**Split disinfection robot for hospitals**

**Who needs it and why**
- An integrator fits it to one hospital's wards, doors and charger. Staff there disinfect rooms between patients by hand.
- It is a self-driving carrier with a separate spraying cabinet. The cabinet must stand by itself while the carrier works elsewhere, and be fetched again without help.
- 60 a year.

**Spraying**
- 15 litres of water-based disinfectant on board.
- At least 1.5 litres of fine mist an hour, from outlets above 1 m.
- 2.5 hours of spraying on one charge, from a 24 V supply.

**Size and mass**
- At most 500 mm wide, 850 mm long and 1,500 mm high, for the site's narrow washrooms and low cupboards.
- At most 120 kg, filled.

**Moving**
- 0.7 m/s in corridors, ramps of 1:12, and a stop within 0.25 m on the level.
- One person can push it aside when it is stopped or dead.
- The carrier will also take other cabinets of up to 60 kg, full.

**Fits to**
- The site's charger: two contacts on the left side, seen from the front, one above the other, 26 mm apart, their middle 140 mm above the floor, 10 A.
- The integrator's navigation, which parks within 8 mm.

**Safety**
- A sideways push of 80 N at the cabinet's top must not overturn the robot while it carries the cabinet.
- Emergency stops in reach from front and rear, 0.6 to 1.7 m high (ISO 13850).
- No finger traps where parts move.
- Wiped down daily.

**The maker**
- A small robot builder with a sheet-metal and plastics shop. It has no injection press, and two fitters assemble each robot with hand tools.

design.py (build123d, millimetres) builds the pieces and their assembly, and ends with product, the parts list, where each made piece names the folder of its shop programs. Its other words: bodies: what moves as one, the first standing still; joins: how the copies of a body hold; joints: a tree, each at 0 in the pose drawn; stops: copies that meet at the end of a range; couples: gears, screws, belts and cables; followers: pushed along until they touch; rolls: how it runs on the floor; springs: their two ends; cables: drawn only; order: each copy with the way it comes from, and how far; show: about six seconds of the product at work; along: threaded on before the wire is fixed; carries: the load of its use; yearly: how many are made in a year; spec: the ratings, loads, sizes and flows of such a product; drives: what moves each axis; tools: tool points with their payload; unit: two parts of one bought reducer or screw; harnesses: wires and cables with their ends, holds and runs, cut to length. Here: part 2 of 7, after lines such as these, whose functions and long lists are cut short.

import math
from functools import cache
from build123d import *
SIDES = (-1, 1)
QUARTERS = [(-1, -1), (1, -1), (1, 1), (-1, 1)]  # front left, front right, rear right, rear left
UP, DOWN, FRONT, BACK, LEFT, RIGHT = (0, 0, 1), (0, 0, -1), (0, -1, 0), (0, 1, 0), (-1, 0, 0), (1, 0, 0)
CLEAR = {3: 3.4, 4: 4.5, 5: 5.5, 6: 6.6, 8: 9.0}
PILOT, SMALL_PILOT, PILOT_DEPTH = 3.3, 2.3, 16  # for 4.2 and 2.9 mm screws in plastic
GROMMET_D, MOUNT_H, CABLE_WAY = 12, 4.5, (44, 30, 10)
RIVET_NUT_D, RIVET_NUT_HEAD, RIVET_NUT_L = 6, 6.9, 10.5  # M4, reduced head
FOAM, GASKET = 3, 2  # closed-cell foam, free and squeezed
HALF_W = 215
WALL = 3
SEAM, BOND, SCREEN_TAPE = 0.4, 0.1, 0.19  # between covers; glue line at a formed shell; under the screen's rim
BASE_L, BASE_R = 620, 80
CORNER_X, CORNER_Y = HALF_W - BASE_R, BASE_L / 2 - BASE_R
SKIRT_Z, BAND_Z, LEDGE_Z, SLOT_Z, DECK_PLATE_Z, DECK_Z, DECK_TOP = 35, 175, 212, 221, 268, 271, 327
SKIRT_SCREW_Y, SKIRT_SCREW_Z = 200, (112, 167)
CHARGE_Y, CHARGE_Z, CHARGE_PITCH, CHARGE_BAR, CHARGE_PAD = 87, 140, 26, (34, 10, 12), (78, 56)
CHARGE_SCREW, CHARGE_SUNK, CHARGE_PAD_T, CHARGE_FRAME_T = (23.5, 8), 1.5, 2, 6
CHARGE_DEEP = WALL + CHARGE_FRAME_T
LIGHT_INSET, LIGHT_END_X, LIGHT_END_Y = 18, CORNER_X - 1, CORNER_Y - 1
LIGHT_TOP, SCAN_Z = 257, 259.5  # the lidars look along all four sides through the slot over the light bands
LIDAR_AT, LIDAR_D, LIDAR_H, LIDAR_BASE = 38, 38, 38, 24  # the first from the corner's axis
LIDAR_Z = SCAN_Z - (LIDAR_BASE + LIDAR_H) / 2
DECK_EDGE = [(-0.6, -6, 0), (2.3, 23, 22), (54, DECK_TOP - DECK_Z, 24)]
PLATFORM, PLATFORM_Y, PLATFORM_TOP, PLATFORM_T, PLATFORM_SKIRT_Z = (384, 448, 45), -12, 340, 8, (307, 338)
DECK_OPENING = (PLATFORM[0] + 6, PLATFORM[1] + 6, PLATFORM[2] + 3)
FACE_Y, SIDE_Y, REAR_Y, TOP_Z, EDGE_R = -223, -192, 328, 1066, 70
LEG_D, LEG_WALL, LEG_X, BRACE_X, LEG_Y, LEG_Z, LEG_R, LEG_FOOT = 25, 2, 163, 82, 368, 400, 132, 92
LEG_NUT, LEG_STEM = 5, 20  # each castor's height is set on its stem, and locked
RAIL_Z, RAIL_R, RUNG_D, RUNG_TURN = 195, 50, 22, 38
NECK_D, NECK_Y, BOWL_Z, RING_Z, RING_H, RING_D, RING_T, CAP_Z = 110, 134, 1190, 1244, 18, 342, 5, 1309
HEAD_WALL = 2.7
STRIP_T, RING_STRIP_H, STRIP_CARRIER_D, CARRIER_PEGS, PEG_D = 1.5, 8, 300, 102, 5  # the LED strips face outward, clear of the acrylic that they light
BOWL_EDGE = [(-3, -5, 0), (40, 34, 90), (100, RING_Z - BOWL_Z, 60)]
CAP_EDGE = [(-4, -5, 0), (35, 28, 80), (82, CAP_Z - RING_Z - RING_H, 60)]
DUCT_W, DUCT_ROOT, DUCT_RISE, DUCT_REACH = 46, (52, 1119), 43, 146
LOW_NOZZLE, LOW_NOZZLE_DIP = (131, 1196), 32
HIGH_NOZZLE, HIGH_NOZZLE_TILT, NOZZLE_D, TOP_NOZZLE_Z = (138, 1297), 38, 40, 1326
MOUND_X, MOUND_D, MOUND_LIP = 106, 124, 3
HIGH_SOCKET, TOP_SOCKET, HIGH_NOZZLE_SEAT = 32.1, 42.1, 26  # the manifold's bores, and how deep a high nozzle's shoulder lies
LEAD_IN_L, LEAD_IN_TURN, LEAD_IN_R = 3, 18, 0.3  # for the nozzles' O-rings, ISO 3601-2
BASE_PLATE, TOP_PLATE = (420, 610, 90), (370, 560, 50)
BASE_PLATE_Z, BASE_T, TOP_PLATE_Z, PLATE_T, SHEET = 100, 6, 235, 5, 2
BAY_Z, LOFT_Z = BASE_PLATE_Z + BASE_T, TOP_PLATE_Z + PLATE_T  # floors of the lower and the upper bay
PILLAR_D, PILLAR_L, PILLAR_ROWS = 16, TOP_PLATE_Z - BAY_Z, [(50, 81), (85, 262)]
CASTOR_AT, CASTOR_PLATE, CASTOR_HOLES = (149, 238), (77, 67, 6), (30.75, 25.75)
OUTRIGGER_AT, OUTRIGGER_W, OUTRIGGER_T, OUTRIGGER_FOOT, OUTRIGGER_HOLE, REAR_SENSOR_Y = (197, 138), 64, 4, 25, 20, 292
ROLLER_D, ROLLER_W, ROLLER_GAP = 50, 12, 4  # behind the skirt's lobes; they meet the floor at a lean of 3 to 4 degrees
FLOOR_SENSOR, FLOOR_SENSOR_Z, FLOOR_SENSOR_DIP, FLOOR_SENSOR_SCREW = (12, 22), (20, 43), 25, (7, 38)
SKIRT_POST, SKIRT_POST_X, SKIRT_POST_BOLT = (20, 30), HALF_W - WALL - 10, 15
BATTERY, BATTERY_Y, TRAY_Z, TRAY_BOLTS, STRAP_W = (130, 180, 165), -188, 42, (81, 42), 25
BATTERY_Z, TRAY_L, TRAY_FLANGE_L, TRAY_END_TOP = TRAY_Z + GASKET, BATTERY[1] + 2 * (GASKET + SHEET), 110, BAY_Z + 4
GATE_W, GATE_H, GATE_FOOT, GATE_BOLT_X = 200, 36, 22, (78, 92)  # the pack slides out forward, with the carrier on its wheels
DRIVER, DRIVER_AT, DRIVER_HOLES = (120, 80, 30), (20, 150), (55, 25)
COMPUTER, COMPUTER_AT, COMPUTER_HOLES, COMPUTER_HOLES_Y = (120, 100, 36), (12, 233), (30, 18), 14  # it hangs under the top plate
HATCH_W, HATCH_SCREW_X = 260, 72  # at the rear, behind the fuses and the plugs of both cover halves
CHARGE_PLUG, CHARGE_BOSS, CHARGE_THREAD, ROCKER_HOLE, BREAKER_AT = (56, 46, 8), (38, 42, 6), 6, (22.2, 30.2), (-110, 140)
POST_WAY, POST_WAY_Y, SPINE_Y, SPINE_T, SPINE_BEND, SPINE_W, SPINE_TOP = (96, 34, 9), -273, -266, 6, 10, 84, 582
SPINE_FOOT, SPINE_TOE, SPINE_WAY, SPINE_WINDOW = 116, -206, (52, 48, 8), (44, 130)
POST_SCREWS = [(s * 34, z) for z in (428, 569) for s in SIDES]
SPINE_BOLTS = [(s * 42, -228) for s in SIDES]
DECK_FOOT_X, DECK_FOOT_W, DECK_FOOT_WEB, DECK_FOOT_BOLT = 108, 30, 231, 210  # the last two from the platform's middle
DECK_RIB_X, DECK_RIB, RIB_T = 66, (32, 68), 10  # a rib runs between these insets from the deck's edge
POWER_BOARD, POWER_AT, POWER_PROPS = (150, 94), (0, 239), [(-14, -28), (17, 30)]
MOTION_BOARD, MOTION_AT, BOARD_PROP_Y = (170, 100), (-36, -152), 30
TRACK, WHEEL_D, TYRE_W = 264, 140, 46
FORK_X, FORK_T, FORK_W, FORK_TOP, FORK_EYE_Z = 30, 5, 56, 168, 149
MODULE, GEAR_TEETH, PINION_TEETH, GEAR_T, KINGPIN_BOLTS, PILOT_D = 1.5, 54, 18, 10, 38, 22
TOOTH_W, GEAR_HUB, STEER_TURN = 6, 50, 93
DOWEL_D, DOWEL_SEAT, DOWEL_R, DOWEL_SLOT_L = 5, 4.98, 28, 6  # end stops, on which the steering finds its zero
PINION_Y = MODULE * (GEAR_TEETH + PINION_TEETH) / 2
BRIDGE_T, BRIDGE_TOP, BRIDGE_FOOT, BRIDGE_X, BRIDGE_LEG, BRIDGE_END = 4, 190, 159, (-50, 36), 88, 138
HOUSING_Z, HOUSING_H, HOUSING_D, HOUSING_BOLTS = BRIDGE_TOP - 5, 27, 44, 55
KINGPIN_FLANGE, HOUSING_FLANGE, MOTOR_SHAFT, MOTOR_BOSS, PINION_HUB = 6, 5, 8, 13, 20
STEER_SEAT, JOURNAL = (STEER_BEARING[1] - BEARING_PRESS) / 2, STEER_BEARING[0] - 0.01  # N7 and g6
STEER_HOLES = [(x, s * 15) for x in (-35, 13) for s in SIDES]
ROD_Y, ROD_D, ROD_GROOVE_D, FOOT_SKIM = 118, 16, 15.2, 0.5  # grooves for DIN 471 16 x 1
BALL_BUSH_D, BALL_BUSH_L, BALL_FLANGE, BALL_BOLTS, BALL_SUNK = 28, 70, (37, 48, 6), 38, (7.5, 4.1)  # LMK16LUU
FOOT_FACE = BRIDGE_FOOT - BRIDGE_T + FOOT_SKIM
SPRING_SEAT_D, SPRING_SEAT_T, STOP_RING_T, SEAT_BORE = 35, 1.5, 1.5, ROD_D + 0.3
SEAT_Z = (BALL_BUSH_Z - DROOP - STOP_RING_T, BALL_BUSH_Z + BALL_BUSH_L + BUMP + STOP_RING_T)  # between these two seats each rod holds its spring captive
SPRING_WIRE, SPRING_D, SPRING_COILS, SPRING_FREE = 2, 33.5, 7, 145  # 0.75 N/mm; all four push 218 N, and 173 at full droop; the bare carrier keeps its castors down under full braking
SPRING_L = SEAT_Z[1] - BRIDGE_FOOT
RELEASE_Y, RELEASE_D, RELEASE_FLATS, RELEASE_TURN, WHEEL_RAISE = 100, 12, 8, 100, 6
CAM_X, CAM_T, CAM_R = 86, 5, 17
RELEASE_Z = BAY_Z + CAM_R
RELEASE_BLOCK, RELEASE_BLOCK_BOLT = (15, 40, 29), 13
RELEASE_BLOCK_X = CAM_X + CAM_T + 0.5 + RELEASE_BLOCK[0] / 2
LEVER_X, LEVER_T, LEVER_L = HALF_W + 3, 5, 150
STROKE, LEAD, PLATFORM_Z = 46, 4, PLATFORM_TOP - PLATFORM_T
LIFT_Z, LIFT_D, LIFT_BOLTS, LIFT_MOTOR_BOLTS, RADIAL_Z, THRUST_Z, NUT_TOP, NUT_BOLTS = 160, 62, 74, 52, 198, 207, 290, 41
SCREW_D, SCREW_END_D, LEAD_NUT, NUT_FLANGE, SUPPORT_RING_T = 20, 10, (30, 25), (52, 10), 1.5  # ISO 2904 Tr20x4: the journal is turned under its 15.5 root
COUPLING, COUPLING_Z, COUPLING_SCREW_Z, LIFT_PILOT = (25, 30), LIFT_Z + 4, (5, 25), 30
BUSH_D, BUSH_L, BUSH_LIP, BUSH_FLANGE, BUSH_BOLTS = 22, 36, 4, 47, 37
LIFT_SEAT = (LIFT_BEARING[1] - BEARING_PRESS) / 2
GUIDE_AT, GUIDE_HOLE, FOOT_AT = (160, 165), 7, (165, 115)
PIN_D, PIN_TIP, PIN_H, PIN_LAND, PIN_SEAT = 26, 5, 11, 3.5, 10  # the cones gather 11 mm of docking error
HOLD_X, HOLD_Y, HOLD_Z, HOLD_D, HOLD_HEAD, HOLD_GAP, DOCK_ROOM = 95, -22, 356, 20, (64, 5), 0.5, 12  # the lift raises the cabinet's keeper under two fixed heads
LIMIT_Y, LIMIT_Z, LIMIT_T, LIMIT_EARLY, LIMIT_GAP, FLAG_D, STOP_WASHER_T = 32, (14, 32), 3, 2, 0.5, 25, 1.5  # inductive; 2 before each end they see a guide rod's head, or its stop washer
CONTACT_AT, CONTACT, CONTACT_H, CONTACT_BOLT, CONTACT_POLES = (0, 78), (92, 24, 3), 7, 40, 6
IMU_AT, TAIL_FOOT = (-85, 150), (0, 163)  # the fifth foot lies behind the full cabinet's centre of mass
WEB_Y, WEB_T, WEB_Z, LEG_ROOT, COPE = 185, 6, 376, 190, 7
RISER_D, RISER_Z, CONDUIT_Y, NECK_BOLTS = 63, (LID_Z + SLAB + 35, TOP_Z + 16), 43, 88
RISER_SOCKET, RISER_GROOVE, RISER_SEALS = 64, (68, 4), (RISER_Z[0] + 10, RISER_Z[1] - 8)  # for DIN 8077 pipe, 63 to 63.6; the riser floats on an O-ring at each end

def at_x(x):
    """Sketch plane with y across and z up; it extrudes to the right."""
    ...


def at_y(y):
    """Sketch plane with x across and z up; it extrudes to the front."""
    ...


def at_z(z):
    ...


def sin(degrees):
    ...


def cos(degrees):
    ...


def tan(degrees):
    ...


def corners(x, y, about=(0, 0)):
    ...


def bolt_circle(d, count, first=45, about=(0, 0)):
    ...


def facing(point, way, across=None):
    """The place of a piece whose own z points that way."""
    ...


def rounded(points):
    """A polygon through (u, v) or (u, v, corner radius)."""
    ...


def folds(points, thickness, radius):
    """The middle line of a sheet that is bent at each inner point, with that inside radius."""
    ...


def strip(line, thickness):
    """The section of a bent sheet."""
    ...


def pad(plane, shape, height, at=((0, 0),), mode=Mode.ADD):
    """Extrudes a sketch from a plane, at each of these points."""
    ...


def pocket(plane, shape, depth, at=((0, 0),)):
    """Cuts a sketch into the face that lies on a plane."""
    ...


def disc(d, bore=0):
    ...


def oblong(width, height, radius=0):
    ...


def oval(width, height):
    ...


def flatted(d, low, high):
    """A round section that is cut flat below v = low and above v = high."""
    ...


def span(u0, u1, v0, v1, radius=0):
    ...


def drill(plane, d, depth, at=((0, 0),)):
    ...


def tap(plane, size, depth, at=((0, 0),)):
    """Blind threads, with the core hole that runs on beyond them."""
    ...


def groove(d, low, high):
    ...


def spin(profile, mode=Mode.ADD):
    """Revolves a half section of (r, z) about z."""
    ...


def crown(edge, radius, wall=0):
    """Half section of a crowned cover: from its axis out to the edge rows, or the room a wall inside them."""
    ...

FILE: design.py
# ---------------------------------------------------------------- head

LOW_NOZZLES = [Plane((s * LOW_NOZZLE[0], 0, LOW_NOZZLE[1]), BACK, (s * cos(LOW_NOZZLE_DIP), 0, -sin(LOW_NOZZLE_DIP))) for s in SIDES]
HIGH_NOZZLES = [Plane((s * HIGH_NOZZLE[0], 0, HIGH_NOZZLE[1]), BACK, (s * sin(HIGH_NOZZLE_TILT), 0, cos(HIGH_NOZZLE_TILT))) for s in SIDES]
CAP_PLACE = Pos(0, 0, RING_Z + RING_H)
BOWL_PLACE = facing((0, 0, RING_Z), DOWN, RIGHT)
BOWL_HOLE, CAP_HOLE = NECK_D - 5.4, 44  # the top nozzle's O-ring passes the cap untouched
RING_STRIP_Z = RING_Z + (RING_H - RING_STRIP_H) / 2


def saucer(edge, wall=0):
    """Half of the head as a full body, or with a wall the room inside it."""
    with BuildPart() as body:
        spin(crown(edge, RING_D / 2, wall))
    return body.part


def make_bowl():
    with BuildPart() as bowl:
        add(saucer(BOWL_EDGE))
        add(saucer(BOWL_EDGE, HEAD_WALL), mode=Mode.SUBTRACT)
        split(bisect_by=at_z(BOND))
        drill(at_z(RING_Z - BOWL_Z), BOWL_HOLE, 10)
    return bowl.part


@cache
def cap_body(wall=0):
    """The upper half of the head with a mound under each high nozzle, or with a wall the room inside it."""
    with BuildPart() as body:
        add(saucer(CAP_EDGE, wall))
        for s, plane in zip(SIDES, HIGH_NOZZLES):
            top = Plane(CAP_PLACE.inverse() * plane.location).offset(-MOUND_LIP - wall)
            sections = [Plane((s * MOUND_X, 0, -4), BACK, UP) * disc(MOUND_D - 2.4 * wall), top * disc(NOZZLE_D + 10 - wall)]
            with BuildPart() as mound:
                loft([Pos(s * wall / 5, 0, -wall / 5) * section for section in sections])
                fillet(mound.faces().filter_by(GeomType.PLANE).sort_by(Axis.Z)[-1].edges(), 4 - wall)
    return body.part


def make_cap():
    with BuildPart() as cap:
        add(cap_body())
        add(cap_body(HEAD_WALL), mode=Mode.SUBTRACT)
        split(bisect_by=at_z(BOND))
        drill(at_z(CAP_EDGE[-1][1]), CAP_HOLE, 10)
        for plane in HIGH_NOZZLES:
            drill(Plane(CAP_PLACE.inverse() * plane.location), NOZZLE_D + 1, 30)
    return cap.part


def make_light_ring():
    with BuildPart() as ring:
        pad(Plane.XY, disc(RING_D, RING_D - 2 * RING_T), RING_H)
    return ring.part


def make_strip_carrier():
    with BuildPart() as carrier:
        with BuildSketch():
            add(disc(STRIP_CARRIER_D, STRIP_CARRIER_D - 14))
            with PolarLocations((STRIP_CARRIER_D + CARRIER_PEGS) / 4 - 3.5, 4, 45):
                RectangleRounded((STRIP_CARRIER_D - CARRIER_PEGS) / 2 + 4, 11, 3)
        extrude(amount=RING_STRIP_H)
        drill(at_z(RING_STRIP_H), PEG_D + 0.6, RING_STRIP_H, bolt_circle(CARRIER_PEGS, 4))
    return carrier.part


def side_ducts(wall):
    """The two ducts that rise from the neck to the underside of the saucer."""
    x0, z0 = DUCT_ROOT
    reach, lift = DUCT_REACH - wall, wall / cos(DUCT_RISE)
    with BuildPart() as ducts:
        pad(at_y(DUCT_W / 2 - wall), rounded([(30, z0 + lift + (30 - x0) * tan(DUCT_RISE)), (reach, z0 + lift + (reach - x0) * tan(DUCT_RISE)), (reach, RING_Z), (30, RING_Z)]), DUCT_W - 2 * wall)
        fillet([e for e in ducts.edges() if 0.1 < abs(e.tangent_at(0).Z) < 0.9], 16 - wall)
        mirror(about=Plane.YZ)
    return ducts.part


def make_neck():
    radius, socket = NECK_D / 2, RISER_SOCKET / 2
    with BuildPart() as room:
        add(side_ducts(WALL))
        add(BOWL_PLACE * saucer(BOWL_EDGE, -WALL), mode=Mode.SUBTRACT)
        for plane in LOW_NOZZLES:
            split(bisect_by=plane.offset(-4), keep=Keep.BOTTOM)
            pad(plane, disc(24.4), -5)
        spin([(0, TOP_Z), (socket + 3, TOP_Z), (socket, TOP_Z + 3), (socket, TOP_Z + 18), (radius - WALL, TOP_Z + 24), (radius - WALL, BOWL_Z - 9), (radius - 2 * WALL, BOWL_Z - 5), (radius - 2 * WALL, BOWL_Z + 14), (0, BOWL_Z + 14)])
        pad(at_z(RISER_SEALS[1] - RISER_GROOVE[1] / 2), disc(RISER_GROOVE[0]), RISER_GROOVE[1])  # O-ring groove
    with BuildPart() as neck:
        add(side_ducts(0))
        for plane in LOW_NOZZLES:
            split(bisect_by=plane.offset(-1), keep=Keep.BOTTOM)
            pad(plane, disc(36), -10)
        add(BOWL_PLACE * saucer(BOWL_EDGE, -0.6), mode=Mode.SUBTRACT)
        spin([(0, TOP_Z), (radius, TOP_Z), (radius, BOWL_Z - BOND), (radius - WALL, BOWL_Z - BOND), (radius - WALL, BOWL_Z + 14), (0, BOWL_Z + 14)])
        add(room.part, mode=Mode.SUBTRACT)
        pad(at_z(TOP_Z), disc(16), BOWL_Z + 14 - TOP_Z, [(0, CONDUIT_Y)])  # dry conduit for the ring's lead
        drill(at_z(BOWL_Z + 14), 9, BOWL_Z + 14 - TOP_Z, [(0, CONDUIT_Y)])
        drill(at_z(TOP_Z + 14), PILOT, 14, bolt_circle(NECK_BOLTS, 4))
    return neck.part


def lead_in(mouth, bore):
    """A cone with rounded edges, which eases an O-ring into the bore under a plane."""
    radius, wide = bore / 2, bore / 2 + LEAD_IN_L * tan(LEAD_IN_TURN)
    with BuildPart() as cone:
        spin(solid([(radius, -LEAD_IN_L - 1), (radius, -LEAD_IN_L, LEAD_IN_L), (wide, 0, LEAD_IN_R), (wide + 1, 0), (wide + 1, 1)]))
    add(mouth * cone.part, mode=Mode.SUBTRACT)


def make_manifold():
    radius, floor = NECK_D / 2, BOWL_Z + HEAD_WALL
    with BuildPart() as manifold:
        spin([(0, floor), (radius + 6, floor), (radius + 6, floor + 3), (radius, floor + 3), (radius, floor + 45), (25, floor + 75), (25, CAP_Z - HEAD_WALL), (0, CAP_Z - HEAD_WALL)])
        for plane in HIGH_NOZZLES:
            mouth, elbow = plane.offset(-HIGH_NOZZLE_SEAT), plane.offset(-70).origin
            run = Plane(elbow, BACK, Vector(0, 0, floor + 22) - elbow)
            for d, mode in ((NOZZLE_D - 2, Mode.ADD), (HIGH_SOCKET, Mode.SUBTRACT)):
                with BuildLine() as way:
                    FilletPolyline(mouth.origin, elbow, run.offset(70).origin, radius=30)
                sweep(mouth * disc(d), way.line, mode=mode)
            lead_in(mouth, HIGH_SOCKET)
        pad(at_z(RING_STRIP_Z), disc(11), -20, bolt_circle(CARRIER_PEGS, 4))
        pad(at_z(RING_STRIP_Z), disc(PEG_D), RING_STRIP_H, bolt_circle(CARRIER_PEGS, 4))
        spin([(0, floor), (radius - WALL + 0.3, floor), (radius - WALL + 0.3, floor + 44), (TOP_SOCKET / 2, floor + 74), (TOP_SOCKET / 2, CAP_Z), (0, CAP_Z)], Mode.SUBTRACT)
        lead_in(at_z(CAP_Z - HEAD_WALL), TOP_SOCKET)
        pad(at_z(BOWL_Z + 14), disc(16), 50, [(0, CONDUIT_Y)])
        drill(at_z(BOWL_Z + 70), 9, 60, [(0, CONDUIT_Y)])
    return manifold.part


NOZZLE_CORD, HIGH_NOZZLE_GROOVE, TOP_NOZZLE_GROOVE = 2.5, (28, -34, -30.6), (38, -13, -9.6)  # they plug in on O-rings, so that the cap comes off
HIGH_NOZZLE_SECTION = [(12, -38), (15.3, -38), (15.8, -37.5), (15.8, -HIGH_NOZZLE_SEAT), (NOZZLE_D / 2, -HIGH_NOZZLE_SEAT), (NOZZLE_D / 2, -1.5), (NOZZLE_D / 2 - 1.5, 0), (15, 0), (12, -3)]
LOW_NOZZLE_SECTION = [(10, -4), (11.5, -4), (12, -3.5), (12, 0), (17, 0), (17, 3), (16, 4), (12, 4), (10, 2)]
TOP_NOZZLE_SECTION = [(18, -18), (20.3, -18), (20.8, -17.5), (20.8, BOND), (36, BOND), (36, 2), (26, TOP_NOZZLE_Z - CAP_Z), (17, TOP_NOZZLE_Z - CAP_Z), (13, TOP_NOZZLE_Z - CAP_Z - 4), (13, 4)]


def make_high_nozzle():
    with BuildPart() as nozzle:
        spin(HIGH_NOZZLE_SECTION)
        groove(*HIGH_NOZZLE_GROOVE)
    return nozzle.part


def make_low_nozzle():
    with BuildPart() as nozzle:
        spin(LOW_NOZZLE_SECTION)
    return nozzle.part


def make_top_nozzle():
    with BuildPart() as nozzle:
        spin(TOP_NOZZLE_SECTION)
        groove(*TOP_NOZZLE_GROOVE)
    return nozzle.part


# ---------------------------------------------------------------- legs

LEG_PATH = [(0, -LEG_ROOT, LEG_Z), (0, -LEG_Y, LEG_Z), (0, -LEG_Y, LEG_FOOT + LEG_NUT + 2)]
BRACE_PATH = [*LEG_PATH[:2], (0, -LEG_Y, RAIL_Z + COPE)]
RAIL_PATH = [(COPE - LEG_X, 0, RAIL_Z), (LEG_X, 0, RAIL_Z), (LEG_X, 0, LEG_FOOT + LEG_NUT + 2)]
RUNG_AT = (-LEG_Y + LEG_R - LEG_R * cos(RUNG_TURN), LEG_Z - LEG_R + LEG_R * sin(RUNG_TURN))


def bent_tube(points, radius):
    with BuildLine() as line:
        FilletPolyline(*points, radius=radius)
    sweep(Plane(points[0], z_dir=Vector(points[1]) - Vector(points[0])) * disc(LEG_D, LEG_D - 2 * LEG_WALL), line.line)


def make_leg():
    with BuildPart() as leg:
        bent_tube(LEG_PATH, LEG_R)
    return leg.part


def make_leg_brace():
    with BuildPart() as brace:
        bent_tube(BRACE_PATH, LEG_R)
        drill(at_x(LEG_D), LEG_D, 2 * LEG_D, [(-LEG_Y, RAIL_Z)])
    return brace.part


def make_leg_rail():
    with BuildPart() as rail:
        bent_tube(RAIL_PATH, RAIL_R)
        drill(at_z(RAIL_Z + LEG_D), LEG_D, 2 * LEG_D, [(-LEG_X, 0)])
    return rail.part


def make_leg_rung():
    half = (LEG_X - BRACE_X) / 2
    with BuildPart() as rung:
        pad(at_x(COPE - half), disc(RUNG_D, RUNG_D - 2 * LEG_WALL), 2 * (half - COPE))
        drill(at_z(LEG_D), LEG_D, 2 * LEG_D, [(s * half, 0) for s in SIDES])
    return rung.part


# ---------------------------------------------------------------- chassis

PILLARS = [p for row in PILLAR_ROWS for p in corners(*row)]
SPRING_RODS = [(s * TRACK / 2, s * t * ROD_Y) for s in (1, -1) for t in SIDES]
CASTORS = corners(*CASTOR_AT)
CASTOR_BOLTS = [p for at in CASTORS for p in corners(*CASTOR_HOLES[::-1], at)]
HATCH_POST_Y = BASE_L / 2 - WALL - SKIRT_POST[0] / 2
SKIRT_POST_BOLTS = corners(SKIRT_POST_X, SKIRT_SCREW_Y - SKIRT_POST_BOLT) + [(s * (HATCH_SCREW_X + SKIRT_POST_BOLT), HATCH_POST_Y) for s in SIDES]
COMPUTER_BOLTS = corners(*COMPUTER_HOLES, (COMPUTER_AT[0], COMPUTER_AT[1] + COMPUTER_HOLES_Y))
HOLD_DOWNS = [(s * HOLD_X, HOLD_Y) for s in SIDES]
STRAP_BOLTS = [(s * TRAY_BOLTS[0], BATTERY_Y) for s in SIDES]
GUIDES = corners(*GUIDE_AT, (0, PLATFORM_Y))
FEET = corners(*FOOT_AT, (0, PLATFORM_Y))
DECK_FOOT_BOLTS = corners(DECK_FOOT_X, DECK_FOOT_BOLT, (0, PLATFORM_Y))
DECK_RIB_SCREWS = corners(DECK_RIB_X, BASE_L / 2 - sum(DECK_RIB) / 2)
LIMIT_BRACKETS, LIMIT_HOLES = [Pos(*GUIDES[1], LOFT_Z), facing((*GUIDES[1], TOP_PLATE_Z), DOWN, FRONT)], [(s * 7, LIMIT_Y + 16) for s in SIDES]
LIMIT_BOLTS = [tuple((bracket * Pos(*hole)).position)[:2] for bracket in LIMIT_BRACKETS for hole in LIMIT_HOLES]
GATE_Y = BATTERY_Y - TRAY_L / 2 + SHEET / 2
GATE_BOLTS = [(s * x, GATE_Y - GATE_FOOT + 8) for s in SIDES for x in GATE_BOLT_X]
OUTRIGGERS = [Pos(sx * OUTRIGGER_AT[0], sy * OUTRIGGER_AT[1]) * Rot(0, 0, 90 - 90 * sx) for sx, sy in QUARTERS] + [Pos(-OUTRIGGER_HOLE, REAR_SENSOR_Y) * Rot(0, 0, 90)]
OUTRIGGER_HOLES, ROLLER_Z = [(7 - OUTRIGGER_FOOT, s * OUTRIGGER_HOLE) for s in SIDES], ROLLER_GAP + ROLLER_D / 2
OUTRIGGER_BOLTS = [tuple((place * Pos(*hole)).position)[:2] for place in OUTRIGGERS for hole in OUTRIGGER_HOLES]
FLOOR_SENSOR_HOLES = [(s * FLOOR_SENSOR_SCREW[0], FLOOR_SENSOR_SCREW[1]) for s in SIDES]
RELEASE_BOLTS = corners(RELEASE_BLOCK_X, RELEASE_BLOCK_BOLT, (0, RELEASE_Y))
CONTACT_BOLTS = [(s * CONTACT_BOLT, CONTACT_AT[1]) for s in SIDES]
IMU_BOLTS = [(IMU_AT[0], IMU_AT[1] + s * 20) for s in SIDES]
LIDAR_SEATS = [Pos(s * CORNER_X, -s * CORNER_Y) * Rot(0, 0, -90 * s) for s in (1, -1)]
LIDAR_EARS, LIDAR_HOLES = [(-8, 38), (38, -8)], [(LIDAR_AT + s * 9, LIDAR_AT - s * 9) for s in SIDES]
LIDAR_SOCKET = (LIDAR_AT - 12, LIDAR_Z + LIDAR_BASE - 5)
LIDAR_BOLTS = [tuple((seat * Pos(*ear)).position)[:2] for seat in LIDAR_SEATS for ear in LIDAR_EARS]

HAND_WAY, HAND_WAY_AT = (146, 78, 12), (11, 139)  # over the driver and the computer's ports; like the cable ways, it lies under the platform's roof
LOFT_WAYS, SHELF_WAYS, BASE_WAY = [(6, -64), (-6, 64)], [(s * 70, -37) for s in SIDES], (88, 232)

# Bridges for cable ties: x, y and the bundle's diameter
BAY_TIES = {"battery 1": (-32, -45, 9.2), "battery 2": (-32, 82, 9.2), "battery 3": (-76, 170, 9.2)}
LOFT_TIES = {"cameras 1": (15, -240, 6.4), "cameras 2": (70, -166, 7), "cameras 3": (70, -58, 7), "cameras 4": (70, 50, 7), "post": (0, -226, 4.6), "sonars": (-15, -240, 4.2), "right wheel": (96, 70, 6.4), "left wheel": (-96, 70, 6.4), "deck": (-109, 152, 7.2),
             "supply 1": (-124, 138, 7), "supply 2": (-170, 60, 7), "supply 3": (-170, -45, 7), "steering": (-50, -40, 4.6), "inertial 1": (-72, 50, 2.5), "inertial 2": (-72, -60, 2.5)}
SHELF_TIES = {"feed 1": (-145, 105, 7.2), "feed 2": (-145, 20, 7.2), "head 1": (-122, 120, 3.6), "head 2": (-122, -10, 3.6)}


def board_holes(size, at=(0, 0)):
    return corners(size[0] / 2 - 5, size[1] / 2 - 5, at)


def bush_screws(bushes):
    return [screw for at in bushes for screw in bolt_circle(BUSH_BOLTS, 3, 0, at)]


def rivet_nut_holes(plane, wall, at):
    with Locations(*[plane * Pos(u, v) for u, v in at]):
        CounterSinkHole(RIVET_NUT_D / 2, RIVET_NUT_HEAD / 2, wall, 90)


def tie_slots(plane, depth, ties):
    pocket(plane, oblong(6, 8, 2), depth, [(x + s * 6, y) for x, y, _ in ties.values() for s in SIDES])


def hat(half, end, crown_z, foot_z, thickness=SHEET):
    """Middle line of a hat section: legs half apart from its middle, feet out to end."""
    return folds([(-end, foot_z), (-half, foot_z), (-half, crown_z), (half, crown_z), (half, foot_z), (end, foot_z)], thickness, thickness)


BASE_PLATE_THREADS = {6: CASTOR_BOLTS, 5: corners(*TRAY_BOLTS, (0, BATTERY_Y)) + STRAP_BOLTS + GATE_BOLTS + OUTRIGGER_BOLTS + RELEASE_BOLTS,
                      4: corners(*DRIVER_HOLES, DRIVER_AT), 3: board_holes(POWER_BOARD, POWER_AT)}
TOP_PLATE_THREADS = {5: bolt_circle(LIFT_BOLTS, 4) + DECK_FOOT_BOLTS + SPINE_BOLTS, 4: LIDAR_BOLTS + LIMIT_BOLTS + bush_screws(GUIDES), 3: board_holes(MOTION_BOARD, MOTION_AT) + IMU_BOLTS}


def make_base_plate():
    top = at_z(BASE_T)
    with BuildPart() as plate:
        pad(Plane.XY, oblong(*BASE_PLATE), BASE_T)
        pocket(top, oval(320, 160), BASE_T, [(s * (TRACK / 2 + 80), 0) for s in SIDES])
        pocket(top, span(-BATTERY[0] / 2 - 3, BATTERY[0] / 2 + 3, -BASE_L, BATTERY_Y + TRAY_L / 2 + 1, 2), BASE_T)
        drill(top, GROMMET_D, BASE_T, [BASE_WAY])
        drill(top, 46, BASE_T)
        drill(top, 16, BASE_T, GUIDES)  # a driver's way to the lift's stop washers
        drill(top, CLEAR[6], BASE_T, PILLARS + SPRING_RODS + SKIRT_POST_BOLTS)
        for size, at in BASE_PLATE_THREADS.items():
            drill(top, size, BASE_T, at)
        tie_slots(top, BASE_T, BAY_TIES)
    return plate.part


def make_top_plate():
    top = at_z(PLATE_T)
    with BuildPart() as plate:
        pad(Plane.XY, oblong(*TOP_PLATE), PLATE_T)
        pocket(top, oblong(102, 102, 3), PLATE_T, [(s * (CORNER_X + 50), -s * (CORNER_Y + 50)) for s in SIDES])
        pocket(top, oblong(52, 66, 25), PLATE_T, [(s * (CORNER_X + 12), s * (CORNER_Y + 7)) for s in SIDES])  # saves weight
        pocket(top, oblong(*HAND_WAY), PLATE_T, [HAND_WAY_AT])
        pocket(top, oblong(*CABLE_WAY), PLATE_T, LOFT_WAYS)
        drill(top, 50, PLATE_T, [(s * TRACK / 2, 0) for s in SIDES])
        drill(top, LIFT_D + 0.4, PLATE_T)
        drill(top, BUSH_D, PLATE_T, GUIDES)
        drill(top, CLEAR[6], PLATE_T, PILLARS + SPRING_RODS + HOLD_DOWNS)
        drill(top, CLEAR[4], PLATE_T, COMPUTER_BOLTS)
        for size, at in TOP_PLATE_THREADS.items():
            drill(top, size, PLATE_T, at)
        tie_slots(top, PLATE_T, LOFT_TIES)
    return plate.part


def shank(d, length, edge=0.5):
    """Outline of a turned pin with broken ends."""
    return [(d / 2 - edge, 0), (d / 2, edge), (d / 2, length - edge), (d / 2 - edge, length)]


def solid(outline):
    """A half section from its outline, closed along the axis."""
    return [(0, outline[0][1]), *outline, (0, outline[-1][1])]


PILLAR_SECTION = solid(shank(PILLAR_D, PILLAR_L))
END_THREAD, LIFT_MOTOR_THREAD, FOOT_THREAD, HOLD_THREAD = 14, 10, 20, 18


def make_pillar():
    with BuildPart() as pillar:
        spin(PILLAR_SECTION)
        tap(at_z(PILLAR_L), 6, END_THREAD)
        tap(-Plane.XY, 6, END_THREAD)
    return pillar.part


def make_skirt_post():
    with BuildPart() as post:
        pad(Plane.XY, oblong(*SKIRT_POST), BAND_Z - BAY_Z)
        tap(-at_z(0).shift_origin((0, -SKIRT_POST_BOLT / 2, 0)), 6, END_THREAD)
        drill(at_x(SKIRT_POST[0] / 2), 4, SKIRT_POST[0], [(SKIRT_POST_BOLT / 2, z - BAY_Z) for z in SKIRT_SCREW_Z])
    return post.part


BATTERY_TRAY_LINE = hat(BATTERY[0] / 2 + 2, TRAY_BOLTS[0] + 9, TRAY_Z - SHEET / 2, BASE_PLATE_Z - SHEET / 2)
BATTERY_STRAP_LINE = hat(BATTERY[0] / 2 + 2, TRAY_BOLTS[0] + 9, BATTERY_Z + BATTERY[2] + GASKET + SHEET / 2, BAY_Z + SHEET / 2)
DECK_FOOT_LINE = folds([(DECK_FOOT_BOLT - 9, LOFT_Z + WALL / 2), (DECK_FOOT_WEB, LOFT_Z + WALL / 2), (DECK_FOOT_WEB, DECK_PLATE_Z - WALL / 2), (DECK_FOOT_WEB + 26, DECK_PLATE_Z - WALL / 2)], WALL, WALL)
SPINE_LINE = folds([(SPINE_TOE, LOFT_Z + SPINE_T / 2), (SPINE_Y + SPINE_T / 2, LOFT_Z + SPINE_T / 2), (SPINE_Y + SPINE_T / 2, SPINE_TOP)], SPINE_T, SPINE_BEND)
LIMIT_LINE = folds([(LIMIT_Y + 22, LIMIT_T / 2), (LIMIT_Y - LIMIT_T / 2, LIMIT_T / 2), (LIMIT_Y - LIMIT_T / 2, LIMIT_Z[1] + 9)], LIMIT_T, LIMIT_T)
GATE_LINE = folds([(GATE_Y - GATE_FOOT, BAY_Z + SHEET / 2), (GATE_Y, BAY_Z + SHEET / 2), (GATE_Y, BAY_Z + GATE_H)], SHEET, SHEET)
OUTRIGGER_LINE = folds([(-OUTRIGGER_FOOT, BASE_PLATE_Z - OUTRIGGER_T / 2), (-OUTRIGGER_T / 2, BASE_PLATE_Z - OUTRIGGER_T / 2), (-OUTRIGGER_T / 2, ROLLER_Z - 11)], OUTRIGGER_T, OUTRIGGER_T)


def make_battery_tray():
    with BuildPart() as tray:
        pad(at_y(TRAY_L / 2), strip(BATTERY_TRAY_LINE, SHEET), TRAY_L)
        pocket(at_z(BASE_PLATE_Z), oblong(2 * HALF_W, TRAY_L), 10, [(0, s * (TRAY_FLANGE_L + TRAY_L) / 2) for s in SIDES])
        drill(at_z(BASE_PLATE_Z), CLEAR[5], SHEET, corners(*TRAY_BOLTS))
        drill(at_z(BASE_PLATE_Z), 7, SHEET, [(s * TRAY_BOLTS[0], 0) for s in SIDES])  # clear of the strap's screws
    return tray.part


def make_tray_end():
    half = BATTERY[0] / 2 + 0.8
    with BuildPart() as wall:  # closes the tray and lines the end of the base plate's slot
        pad(Plane.XY, span(-half, half, TRAY_Z, TRAY_END_TOP, 3), SHEET)
    return wall.part


def make_battery_gate():
    with BuildPart() as gate:  # holds the pack in, and ties the base plate across its slot
        pad(at_x(-GATE_W / 2), strip(GATE_LINE, SHEET), GATE_W)
        fillet(gate.edges().filter_by(Axis.Y).group_by(Axis.Z)[-1], 10)
        drill(at_z(BAY_Z + SHEET), CLEAR[5], SHEET, GATE_BOLTS)
    return gate.part


def make_outrigger():
    with BuildPart() as bracket:  # either side takes the roller or the floor sensor
        pad(at_y(OUTRIGGER_W / 2), strip(OUTRIGGER_LINE, OUTRIGGER_T), OUTRIGGER_W)
        fillet(bracket.edges().filter_by(Axis.X).group_by(Axis.Z)[0], 8)
        drill(at_z(BASE_PLATE_Z), CLEAR[5], OUTRIGGER_T, OUTRIGGER_HOLES)
        for s in SIDES:
            drill(Plane.YZ, 8.4, OUTRIGGER_T, [(s * OUTRIGGER_HOLE, ROLLER_Z)])
            drill(Plane.YZ, CLEAR[3], OUTRIGGER_T, [(s * OUTRIGGER_HOLE + y, z) for y, z in FLOOR_SENSOR_HOLES])
    return bracket.part

def make_battery_strap():
    with BuildPart() as strap:
        pad(at_y(STRAP_W / 2), strip(BATTERY_STRAP_LINE, SHEET), STRAP_W)
        drill(at_z(BAY_Z + SHEET), CLEAR[5], SHEET, [(s * TRAY_BOLTS[0], 0) for s in SIDES])
    return strap.part


def make_battery_pad():
    with BuildPart() as cushion_strip:
        pad(Plane.XY, oblong(BATTERY[0] - 10, STRAP_W, 3), FOAM)
    return cushion_strip.part


def make_deck_plate():
    top = at_z(WALL)
    with BuildPart() as plate:
        pad(Plane.XY, oblong(2 * HALF_W, BASE_L, BASE_R), WALL)
        pocket(top, oblong(*DECK_OPENING), WALL, [(0, PLATFORM_Y)])
        pocket(top, oblong(SPINE_FOOT + SEAM, SPINE_T + 0.3), WALL, [(0, SPINE_Y + SPINE_T / 2)])
        pocket(top, oblong(44, 28, 4), WALL, [(0, SPINE_Y - 9)])  # cable way
        drill(top, CLEAR[4], WALL, DECK_RIB_SCREWS)
    return plate.part


def make_deck_foot():
    with BuildPart() as foot:
        pad(at_x(-DECK_FOOT_W / 2), strip(DECK_FOOT_LINE, WALL), DECK_FOOT_W)
        drill(at_z(LOFT_Z + WALL), CLEAR[5], WALL, [(0, DECK_FOOT_BOLT)])
    return foot.part


def make_deck_rib():
    with BuildPart() as rib:
        extrude(rounded(crown(DECK_EDGE, BASE_R, WALL)), amount=RIB_T)
        pad(Plane.XY, span(BASE_R - DECK_RIB[1], BASE_R - DECK_RIB[0], 0, DECK_TOP), RIB_T, mode=Mode.INTERSECT)
        drill(at_y(0), PILOT, PILOT_DEPTH, [(BASE_R - sum(DECK_RIB) / 2, RIB_T / 2)])
    return rib.part


def make_spine():
    half = [(SPINE_FOOT / 2, LOFT_Z), (SPINE_FOOT / 2, DECK_Z + 10), (SPINE_W / 2, DECK_Z + 40), (SPINE_W / 2, SPINE_TOP, 6)]
    with BuildPart() as spine:  # takes a push on the post down to the top plate
        pad(at_x(-SPINE_FOOT / 2), strip(SPINE_LINE, SPINE_T), SPINE_FOOT)
        pad(at_y(SPINE_TOE), rounded(half + [(-x, *rest) for x, *rest in half[::-1]]), SPINE_TOE - SPINE_Y, mode=Mode.INTERSECT)
        pocket(at_y(SPINE_Y), oblong(*SPINE_WAY), SPINE_TOE - SPINE_Y, [(0, LOFT_Z)])  # cable way
        pocket(at_y(SPINE_Y), oval(*SPINE_WINDOW), SPINE_T, [(0, SPINE_TOP - 14 - SPINE_WINDOW[1] / 2)])
        drill(at_y(SPINE_Y), CLEAR[4], SPINE_T, POST_SCREWS)
        drill(at_z(LOFT_Z + SPINE_T), CLEAR[5], SPINE_T, SPINE_BOLTS)
    return spine.part


def make_lidar_seat():
    reach = BASE_R - LIGHT_INSET
    with BuildPart() as seat:  # its walls end below the scan
        pad(at_z(LIDAR_Z - WALL), disc(2 * reach + 10) & span(0, BASE_R, 0, BASE_R), WALL)
        pad(at_z(LIDAR_Z), rounded([(0, 0), (reach, 0), (reach, WALL), (WALL, WALL, 6), (WALL, reach), (0, reach)]), LIGHT_TOP - LIDAR_Z)
        pad(at_z(LOFT_Z), oblong(18, 16, 1), 4, LIDAR_EARS)
        drill(at_z(LOFT_Z + 4), CLEAR[4], 4, LIDAR_EARS)
        drill(at_z(LIDAR_Z), CLEAR[3], WALL, LIDAR_HOLES)
        pocket(at_x(WALL), span(LIDAR_SOCKET[0] - 5, LIDAR_SOCKET[0] + 4, LOFT_Z + 4, DECK_Z, 2), WALL)
    return seat.part


def make_charge_pad():
    bars = [(0, s * CHARGE_PITCH / 2) for s in SIDES]
    with BuildPart() as insulator:
        pad(Plane.XY, oblong(*CHARGE_PAD, 22), CHARGE_PAD_T)
        pad(Plane.XY, oblong(CHARGE_PLUG[0] - 0.6, CHARGE_PLUG[1] - 0.6, CHARGE_PLUG[2]), -WALL)
        pad(Plane.XY, oblong(*CHARGE_BOSS), -CHARGE_DEEP)
        pocket(at_z(CHARGE_PAD_T), oval(CHARGE_BAR[0] + SEAM, CHARGE_BAR[1] + SEAM), CHARGE_PAD_T + CHARGE_DEEP, bars)
        drill(at_z(CHARGE_PAD_T), CLEAR[3], CHARGE_PAD_T + WALL, corners(*CHARGE_SCREW))
        drill(at_z(CHARGE_PAD_T), 6, CHARGE_SUNK, corners(*CHARGE_SCREW))
    return insulator.part


def make_charge_frame():
    with BuildPart() as frame:  # behind the skirt, it takes the pad's screws
        pad(Plane.XY, oblong(CHARGE_PLUG[0] + 12, CHARGE_PLUG[1] + 10, 8), CHARGE_FRAME_T)
        pocket(at_z(CHARGE_FRAME_T), oblong(CHARGE_BOSS[0] + 0.6, CHARGE_BOSS[1] + 0.6, CHARGE_BOSS[2]), CHARGE_FRAME_T)
        drill(at_z(CHARGE_FRAME_T), SMALL_PILOT, CHARGE_FRAME_T, corners(*CHARGE_SCREW))
    return frame.part


def make_charge_contact():
    with BuildPart() as contact:
        pad(Plane.XY, oval(*CHARGE_BAR[:2]), CHARGE_BAR[2])
        tap(-Plane.XY, 4, CHARGE_THREAD)  # for the ring terminal
    return contact.part


# ---------------------------------------------------------------- wheel modules

BRIDGE_LINE = hat(BRIDGE_LEG, BRIDGE_END, BRIDGE_TOP - BRIDGE_T / 2, BRIDGE_FOOT - BRIDGE_T / 2, BRIDGE_T)
FORK_LINE = folds([(-FORK_X - FORK_T / 2, WHEEL_D / 2 - 20), (-FORK_X - FORK_T / 2, FORK_TOP - FORK_T / 2), (FORK_W / 2, FORK_TOP - FORK_T / 2)], FORK_T, FORK_T)
STEER_BOLTS = [(x, PINION_Y + y) for x, y in STEER_HOLES]
CLIP_Z = HOUSING_Z + HOUSING_H - FORK_TOP - GEAR_T  # circlip groove, above the kingpin's flange face
KINGPIN_GROOVE = (23.9, CLIP_Z, CLIP_Z + 1.3)  # DIN 471 25 x 1.2
KINGPIN_SECTION = [(9, -GEAR_T - FORK_T), (PILOT_D / 2 - 0.55, -GEAR_T - FORK_T), (PILOT_D / 2 - 0.05, 0.5 - GEAR_T - FORK_T), (PILOT_D / 2 - 0.05, 0), (25, 0), (25, KINGPIN_FLANGE), (14, KINGPIN_FLANGE), (14, CLIP_Z - HOUSING_H),
                   (JOURNAL / 2, CLIP_Z - HOUSING_H), (JOURNAL / 2, CLIP_Z + 3.5), (12, CLIP_Z + 4), (9, CLIP_Z + 4), (8, CLIP_Z + 3), (8, 1 - GEAR_T - FORK_T)]
HOUSING_SECTION = [(19, 0), (HOUSING_D / 2 - 0.5, 0), (HOUSING_D / 2, 0.5), (HOUSING_D / 2, HOUSING_FLANGE), (32.5, HOUSING_FLANGE), (32.5, 2 * HOUSING_FLANGE), (HOUSING_D / 2, 2 * HOUSING_FLANGE), (HOUSING_D / 2, HOUSING_H), (19, HOUSING_H),
                   (STEER_SEAT, HOUSING_H - 0.5), (STEER_SEAT, HOUSING_H - 7), (17, HOUSING_H - 7), (17, 7), (STEER_SEAT, 7), (STEER_SEAT, 0.5)]  # seats for two 6805
BRIDGE_BUSHES = [(0, s * ROD_Y) for s in SIDES]
BALL_SCREWS = [screw for at in BRIDGE_BUSHES for screw in bolt_circle(BALL_BOLTS, 4, about=at)]
SPRING_ROD_SECTION = solid(shank(ROD_D, PILLAR_L, 0.3))
ROD_CLIP_Z = (SEAT_Z[0] - SPRING_SEAT_T - 1, SEAT_Z[1] + SPRING_SEAT_T)
ROD_GROOVES = [(ROD_GROOVE_D, z - BAY_Z, z - BAY_Z + 1.1) for z in (ROD_CLIP_Z[0], ROD_CLIP_Z[1] - 0.1)]
BACKLASH, PINION_H, PINION_SCREW_Z, TEETH_Z = 0.1, 13, 9.5, FORK_TOP + GEAR_T - TOOTH_W
DOWEL_TURN = STEER_TURN + 2 * math.degrees(math.asin(DOWEL_D / 2 / DOWEL_R))
STOP_DOWELS = [(DOWEL_R * cos(DOWEL_TURN), s * DOWEL_R * sin(DOWEL_TURN)) for s in SIDES]
DOWEL_SLOT = Pos(*STOP_DOWELS[0]) * oval(DOWEL_D, DOWEL_SLOT_L)  # it points at the other dowel, which has a round hole beside the pinion
GUARD_SCREWS = bolt_circle(99, 2, 55)
GEAR_SECTION = [(PILOT_D / 2 + 0.5, 0), (GEAR_HUB / 2, 0), (GEAR_HUB / 2, GEAR_T - TOOTH_W), (MODULE * (GEAR_TEETH / 2 + 1), GEAR_T - TOOTH_W), (MODULE * (GEAR_TEETH / 2 + 1), GEAR_T),
                (PILOT_D / 2 + 0.5, GEAR_T), (PILOT_D / 2, GEAR_T - 0.5), (PILOT_D / 2, 0.5)]
PINION_SECTION = [(MOTOR_SHAFT / 2, 0), (MODULE * (PINION_TEETH / 2 + 1), 0), (MODULE * (PINION_TEETH / 2 + 1), TOOTH_W), (PINION_HUB / 2, TOOTH_W), (PINION_HUB / 2, PINION_H), (MOTOR_SHAFT / 2, PINION_H)]


def bent_bridge():
    top = at_z(BRIDGE_TOP)
    with BuildPart() as bridge:
        pad(at_x(BRIDGE_X[0]), strip(BRIDGE_LINE, BRIDGE_T), BRIDGE_X[1] - BRIDGE_X[0])
        drill(top, HOUSING_D + 0.3, BRIDGE_T)
        drill(top, 4, BRIDGE_T, bolt_circle(HOUSING_BOLTS, 4))
        drill(top, MOTOR_BOSS, BRIDGE_T, [(0, PINION_Y)])  # with the housing's dowels it sets the gears' centres
        drill(top, CLEAR[4], BRIDGE_T, STEER_BOLTS + GUARD_SCREWS)
        drill(top, DOWEL_D, BRIDGE_T, STOP_DOWELS[1:])
        drill(at_z(BRIDGE_FOOT), BALL_BUSH_D - 3, BRIDGE_T, BRIDGE_BUSHES)
    return bridge.part


def make_bridge():
    with BuildPart() as bridge:  # both feet are faced and bored in one set-up, so that the bushes stand parallel
        add(bent_bridge())
        split(bisect_by=at_z(FOOT_FACE))
        drill(at_z(BRIDGE_FOOT), BALL_BUSH_D, BRIDGE_T, BRIDGE_BUSHES)
        drill(at_z(BRIDGE_FOOT), 4, BRIDGE_T, BALL_SCREWS)
        pocket(at_z(BRIDGE_TOP), DOWEL_SLOT, BRIDGE_T)
    return bridge.part


def make_fork():
    with BuildPart() as fork:
        pad(at_y(FORK_W / 2), strip(FORK_LINE, FORK_T), FORK_W)
        fillet(fork.edges().filter_by(Axis.X).group_by(Axis.Z)[0], 20)
        fillet(fork.edges().filter_by(Axis.Z).group_by(Axis.X)[-1], 14)
        pocket(at_x(-FORK_X), flatted(14.2, -5.6, 5.6), FORK_T, [(0, WHEEL_D / 2)])  # takes the axle's flats
        drill(at_x(-FORK_X), GROMMET_D, FORK_T, [(0, FORK_EYE_Z)])
        drill(at_z(FORK_TOP), PILOT_D + 0.2, FORK_T)
        drill(at_z(FORK_TOP), CLEAR[5], FORK_T, bolt_circle(KINGPIN_BOLTS, 4))
    return fork.part


def make_kingpin():
    with BuildPart() as kingpin:
        spin(KINGPIN_SECTION)
        groove(*KINGPIN_GROOVE)
        drill(at_z(KINGPIN_FLANGE), 5, KINGPIN_FLANGE, bolt_circle(KINGPIN_BOLTS, 4))
    return kingpin.part


def cut_teeth(teeth, width):
    """Involute gaps at 20 degrees, with a tooth on +x."""
    pitch = MODULE * teeth / 2
    base, root, tip = pitch * cos(20), pitch - 1.25 * MODULE, pitch + 1.2 * MODULE
    start = max(base, root)

    def flank(r):
        rolled = math.acos(min(base / r, 1))
        half = (math.pi * MODULE / 2 + BACKLASH) / (2 * pitch) - tan(20) + math.radians(20) + math.tan(rolled) - rolled
        return r * math.cos(half), r * math.sin(half)

    with BuildSketch() as gap:
        with BuildLine():
            Spline([flank(start + (tip - start) * k / 4) for k in range(5)])
            Polyline((root, 0), *([flank(root)] if root < start else []), flank(start))
            Line(flank(tip), (tip, 0))
            mirror(about=Plane.XZ)
        make_face()
    extrude([Rot(0, 0, (k + 0.5) * 360 / teeth) * gap.face() for k in range(teeth)], amount=width, dir=UP, mode=Mode.SUBTRACT)


def make_steering_gear():
    with BuildPart() as gear:
        spin(GEAR_SECTION)
        cut_teeth(GEAR_TEETH, GEAR_T)
        drill(at_z(GEAR_T), CLEAR[5], GEAR_T, bolt_circle(KINGPIN_BOLTS, 4))
        drill(at_z(GEAR_T), DOWEL_SEAT, TOOTH_W, [(DOWEL_R, 0)])
    return gear.part


def make_gear_guard():
    def outline(more):
        return disc(MODULE * (GEAR_TEETH + 2) + more) + Pos(0, PINION_Y) * disc(MODULE * (PINION_TEETH + 2) + more)

    floor, top = FORK_TOP + 1, BRIDGE_TOP - BRIDGE_T
    with BuildPart() as guard:  # keeps fingers and wires out, and grease in
        pad(at_z(floor), outline(8), top - WALL - floor)
        pad(at_z(floor), disc(10), top - floor, GUARD_SCREWS)
        pocket(at_z(top), outline(3), top - TEETH_Z + 1)
        drill(at_z(top), GEAR_HUB + 2, top - floor)
        drill(at_z(top), PILOT, 12, GUARD_SCREWS)
    return guard.part


def make_pinion():
    with BuildPart() as pinion:
        spin(PINION_SECTION)
        cut_teeth(PINION_TEETH, TOOTH_W)
        drill(at_y(-PINION_HUB / 2), 4, PINION_HUB / 2, [(0, PINION_SCREW_Z)])
    return pinion.part


def make_steering_housing():
    with BuildPart() as housing:
        spin(HOUSING_SECTION)
        drill(at_z(2 * HOUSING_FLANGE), CLEAR[4], HOUSING_FLANGE, bolt_circle(HOUSING_BOLTS, 4))
        drill(at_z(2 * HOUSING_FLANGE), DOWEL_SEAT, HOUSING_FLANGE, STOP_DOWELS)
    return housing.part


def make_spring_rod():
    with BuildPart() as rod:
        spin(SPRING_ROD_SECTION)
        for sizes in ROD_GROOVES:
            groove(*sizes)
        tap(at_z(PILLAR_L), 6, END_THREAD)
        tap(-Plane.XY, 6, END_THREAD)
    return rod.part


def make_spring():
    with BuildPart() as spring:
        pad(Plane.XY, disc(SPRING_D, SPRING_D - 2 * SPRING_WIRE), SPRING_L)
    return spring.part


def make_spring_seat():
    with BuildPart() as seat:
        pad(Plane.XY, disc(SPRING_SEAT_D, SEAT_BORE), SPRING_SEAT_T)
    return seat.part


def make_stop_ring():
    with BuildPart() as ring:
        pad(Plane.XY, disc(26, SEAT_BORE), STOP_RING_T)
    return ring.part


RELEASE_ENDS = (-RELEASE_BLOCK_X - RELEASE_BLOCK[0] / 2 - 1.5, LEVER_X + LEVER_T - 0.3)


def make_release_shaft():
    with BuildPart() as shaft:
        pad(at_x(RELEASE_ENDS[0]), disc(RELEASE_D), LEVER_X - RELEASE_ENDS[0])
        pad(at_x(LEVER_X), flatted(RELEASE_D, -RELEASE_FLATS / 2, RELEASE_FLATS / 2), RELEASE_ENDS[1] - LEVER_X)
        tap(at_x(RELEASE_ENDS[1]), 5, END_THREAD)
    return shaft.part


def make_release_cam():
    nose = FOOT_FACE + WHEEL_RAISE - RELEASE_Z - CAM_R
    heel, along = Vector(-sin(RELEASE_TURN), -cos(RELEASE_TURN)) * CAM_R, Vector(-cos(RELEASE_TURN), sin(RELEASE_TURN))
    with BuildPart() as cam:  # its flank lies on the base plate at rest, its heel once the nose is past the top
        with BuildSketch():
            add(rounded([(3, -CAM_R), (nose, -CAM_R), (nose, CAM_R), (-CAM_R * tan(90 - RELEASE_TURN / 2), CAM_R, 2), tuple(heel + along * 3)[:2], (-10, -10, 6)]))
            with Locations((nose, 0)):
                Circle(CAM_R)
        extrude(amount=CAM_T)
        drill(at_z(CAM_T), RELEASE_D + 0.2, CAM_T)
    return cam.part


def make_release_block():
    thick, wide, high = RELEASE_BLOCK
    with BuildPart() as block:
        pad(Plane.XY, oblong(thick, wide), high)
        drill(at_x(thick / 2), RELEASE_D + 0.2, thick, [(0, CAM_R)])
        drill(at_z(high), CLEAR[5], high, [(0, s * RELEASE_BLOCK_BOLT) for s in SIDES])
    return block.part


def make_release_lever():
    with BuildPart() as lever:
        pad(Plane.XY, rounded([(-12, -12, 11), (LEVER_L, -8, 7), (LEVER_L, 8, 7), (-12, 12, 11)]), LEVER_T)
        pocket(at_z(LEVER_T), flatted(RELEASE_D + 0.2, -RELEASE_FLATS / 2 - 0.1, RELEASE_FLATS / 2 + 0.1), LEVER_T)
    return lever.part


# ---------------------------------------------------------------- lift and platform

LIFT_H = LOFT_Z - LIFT_Z
NUT_ROOM = NUT_FLANGE[0] / 2 + 1.5
LIFT_HOUSING_SECTION = [(LIFT_PILOT / 2 + 0.5, 0), (LIFT_D / 2 - 1, 0), (LIFT_D / 2, 1), (LIFT_D / 2, LIFT_H), (43, LIFT_H), (43, LIFT_H + HOUSING_FLANGE), (NUT_ROOM, LIFT_H + HOUSING_FLANGE), (NUT_ROOM, THRUST_Z + 10 - LIFT_Z),
                        (15, THRUST_Z + 10 - LIFT_Z), (14.5, THRUST_Z + 9.5 - LIFT_Z), (14.5, THRUST_Z - LIFT_Z), (10.5, THRUST_Z - LIFT_Z), (10.5, RADIAL_Z + 5 - LIFT_Z), (LIFT_SEAT, RADIAL_Z + 5 - LIFT_Z),
                        (LIFT_SEAT, RADIAL_Z - LIFT_Z), (LIFT_PILOT / 2, RADIAL_Z - 2 - LIFT_Z), (LIFT_PILOT / 2, 0.5)]  # seats for 51102 and 6802
NUT_TUBE_SECTION = [(SCREW_D / 2 + 2, 0), *shank(NUT_FLANGE[0], PLATFORM_Z - NUT_TOP), (SCREW_D / 2 + 2, PLATFORM_Z - NUT_TOP)]
BUSH_SECTION = [(ROD_D / 2 + 0.55, -BUSH_L), (BUSH_D / 2 - 0.7, -BUSH_L), (BUSH_D / 2 - 0.03, 1 - BUSH_L), (BUSH_D / 2 - 0.03, 0), (BUSH_FLANGE / 2, 0), (BUSH_FLANGE / 2, BUSH_LIP),
                (ROD_D / 2 + 0.55, BUSH_LIP), (ROD_D / 2 + 0.05, BUSH_LIP - 0.5), (ROD_D / 2 + 0.05, 0.5 - BUSH_L)]  # greased; it is located in a reamed hole, and its rod is set to it
GUIDE_Z = LOFT_Z - BUSH_L
GUIDE_STEP = BUSH_L + BUSH_LIP + STROKE
GUIDE_HEAD = LOFT_Z + LIMIT_Z[0] + STROKE - LIMIT_EARLY - GUIDE_Z
GUIDE_SECTION = solid([(ROD_D / 2 - 1, 0), (ROD_D / 2, 1), (ROD_D / 2, GUIDE_STEP), (10, GUIDE_STEP), (10, GUIDE_HEAD), (FLAG_D / 2, GUIDE_HEAD), (FLAG_D / 2, PLATFORM_Z - GUIDE_Z - 0.5), (FLAG_D / 2 - 0.5, PLATFORM_Z - GUIDE_Z)])
PIN_SECTION = solid([(PIN_SEAT / 2 - 0.5, -7), (PIN_SEAT / 2 + 0.02, -6), (PIN_SEAT / 2 + 0.02, 0), (PIN_D / 2, 0), (PIN_D / 2, PIN_LAND), (PIN_TIP / 2, PIN_H)])
HOLD_POST_SECTION = solid(shank(HOLD_D, HOLD_Z - LOFT_Z))
KEY_WAY_D, KEY_WAYS = 8, [(0, COUPLING_Z + z - LIFT_Z) for z in COUPLING_SCREW_Z]  # to the coupling's set screws


def make_lift_housing():
    with BuildPart() as housing:
        spin(LIFT_HOUSING_SECTION)
        drill(at_z(LIFT_H + HOUSING_FLANGE), CLEAR[5], HOUSING_FLANGE, bolt_circle(LIFT_BOLTS, 4))
        tap(-Plane.XY, 4, LIFT_MOTOR_THREAD, bolt_circle(LIFT_MOTOR_BOLTS, 4))
        drill(at_y(0), KEY_WAY_D, LIFT_D / 2, KEY_WAYS)
    return housing.part


def make_bush():
    with BuildPart() as bush:
        spin(BUSH_SECTION)
        drill(at_z(BUSH_LIP), CLEAR[4], BUSH_LIP, bush_screws([(0, 0)]))
    return bush.part


def make_nut_tube():
    with BuildPart() as tube:
        spin(NUT_TUBE_SECTION)
        drill(at_z(PLATFORM_Z - NUT_TOP), CLEAR[5], PLATFORM_Z - NUT_TOP, bolt_circle(NUT_BOLTS, 4))
    return tube.part


def make_guide_rod():
    with BuildPart() as rod:
        spin(GUIDE_SECTION)
        tap(at_z(PLATFORM_Z - GUIDE_Z), 6, END_THREAD)
        tap(-Plane.XY, 6, END_THREAD)
    return rod.part
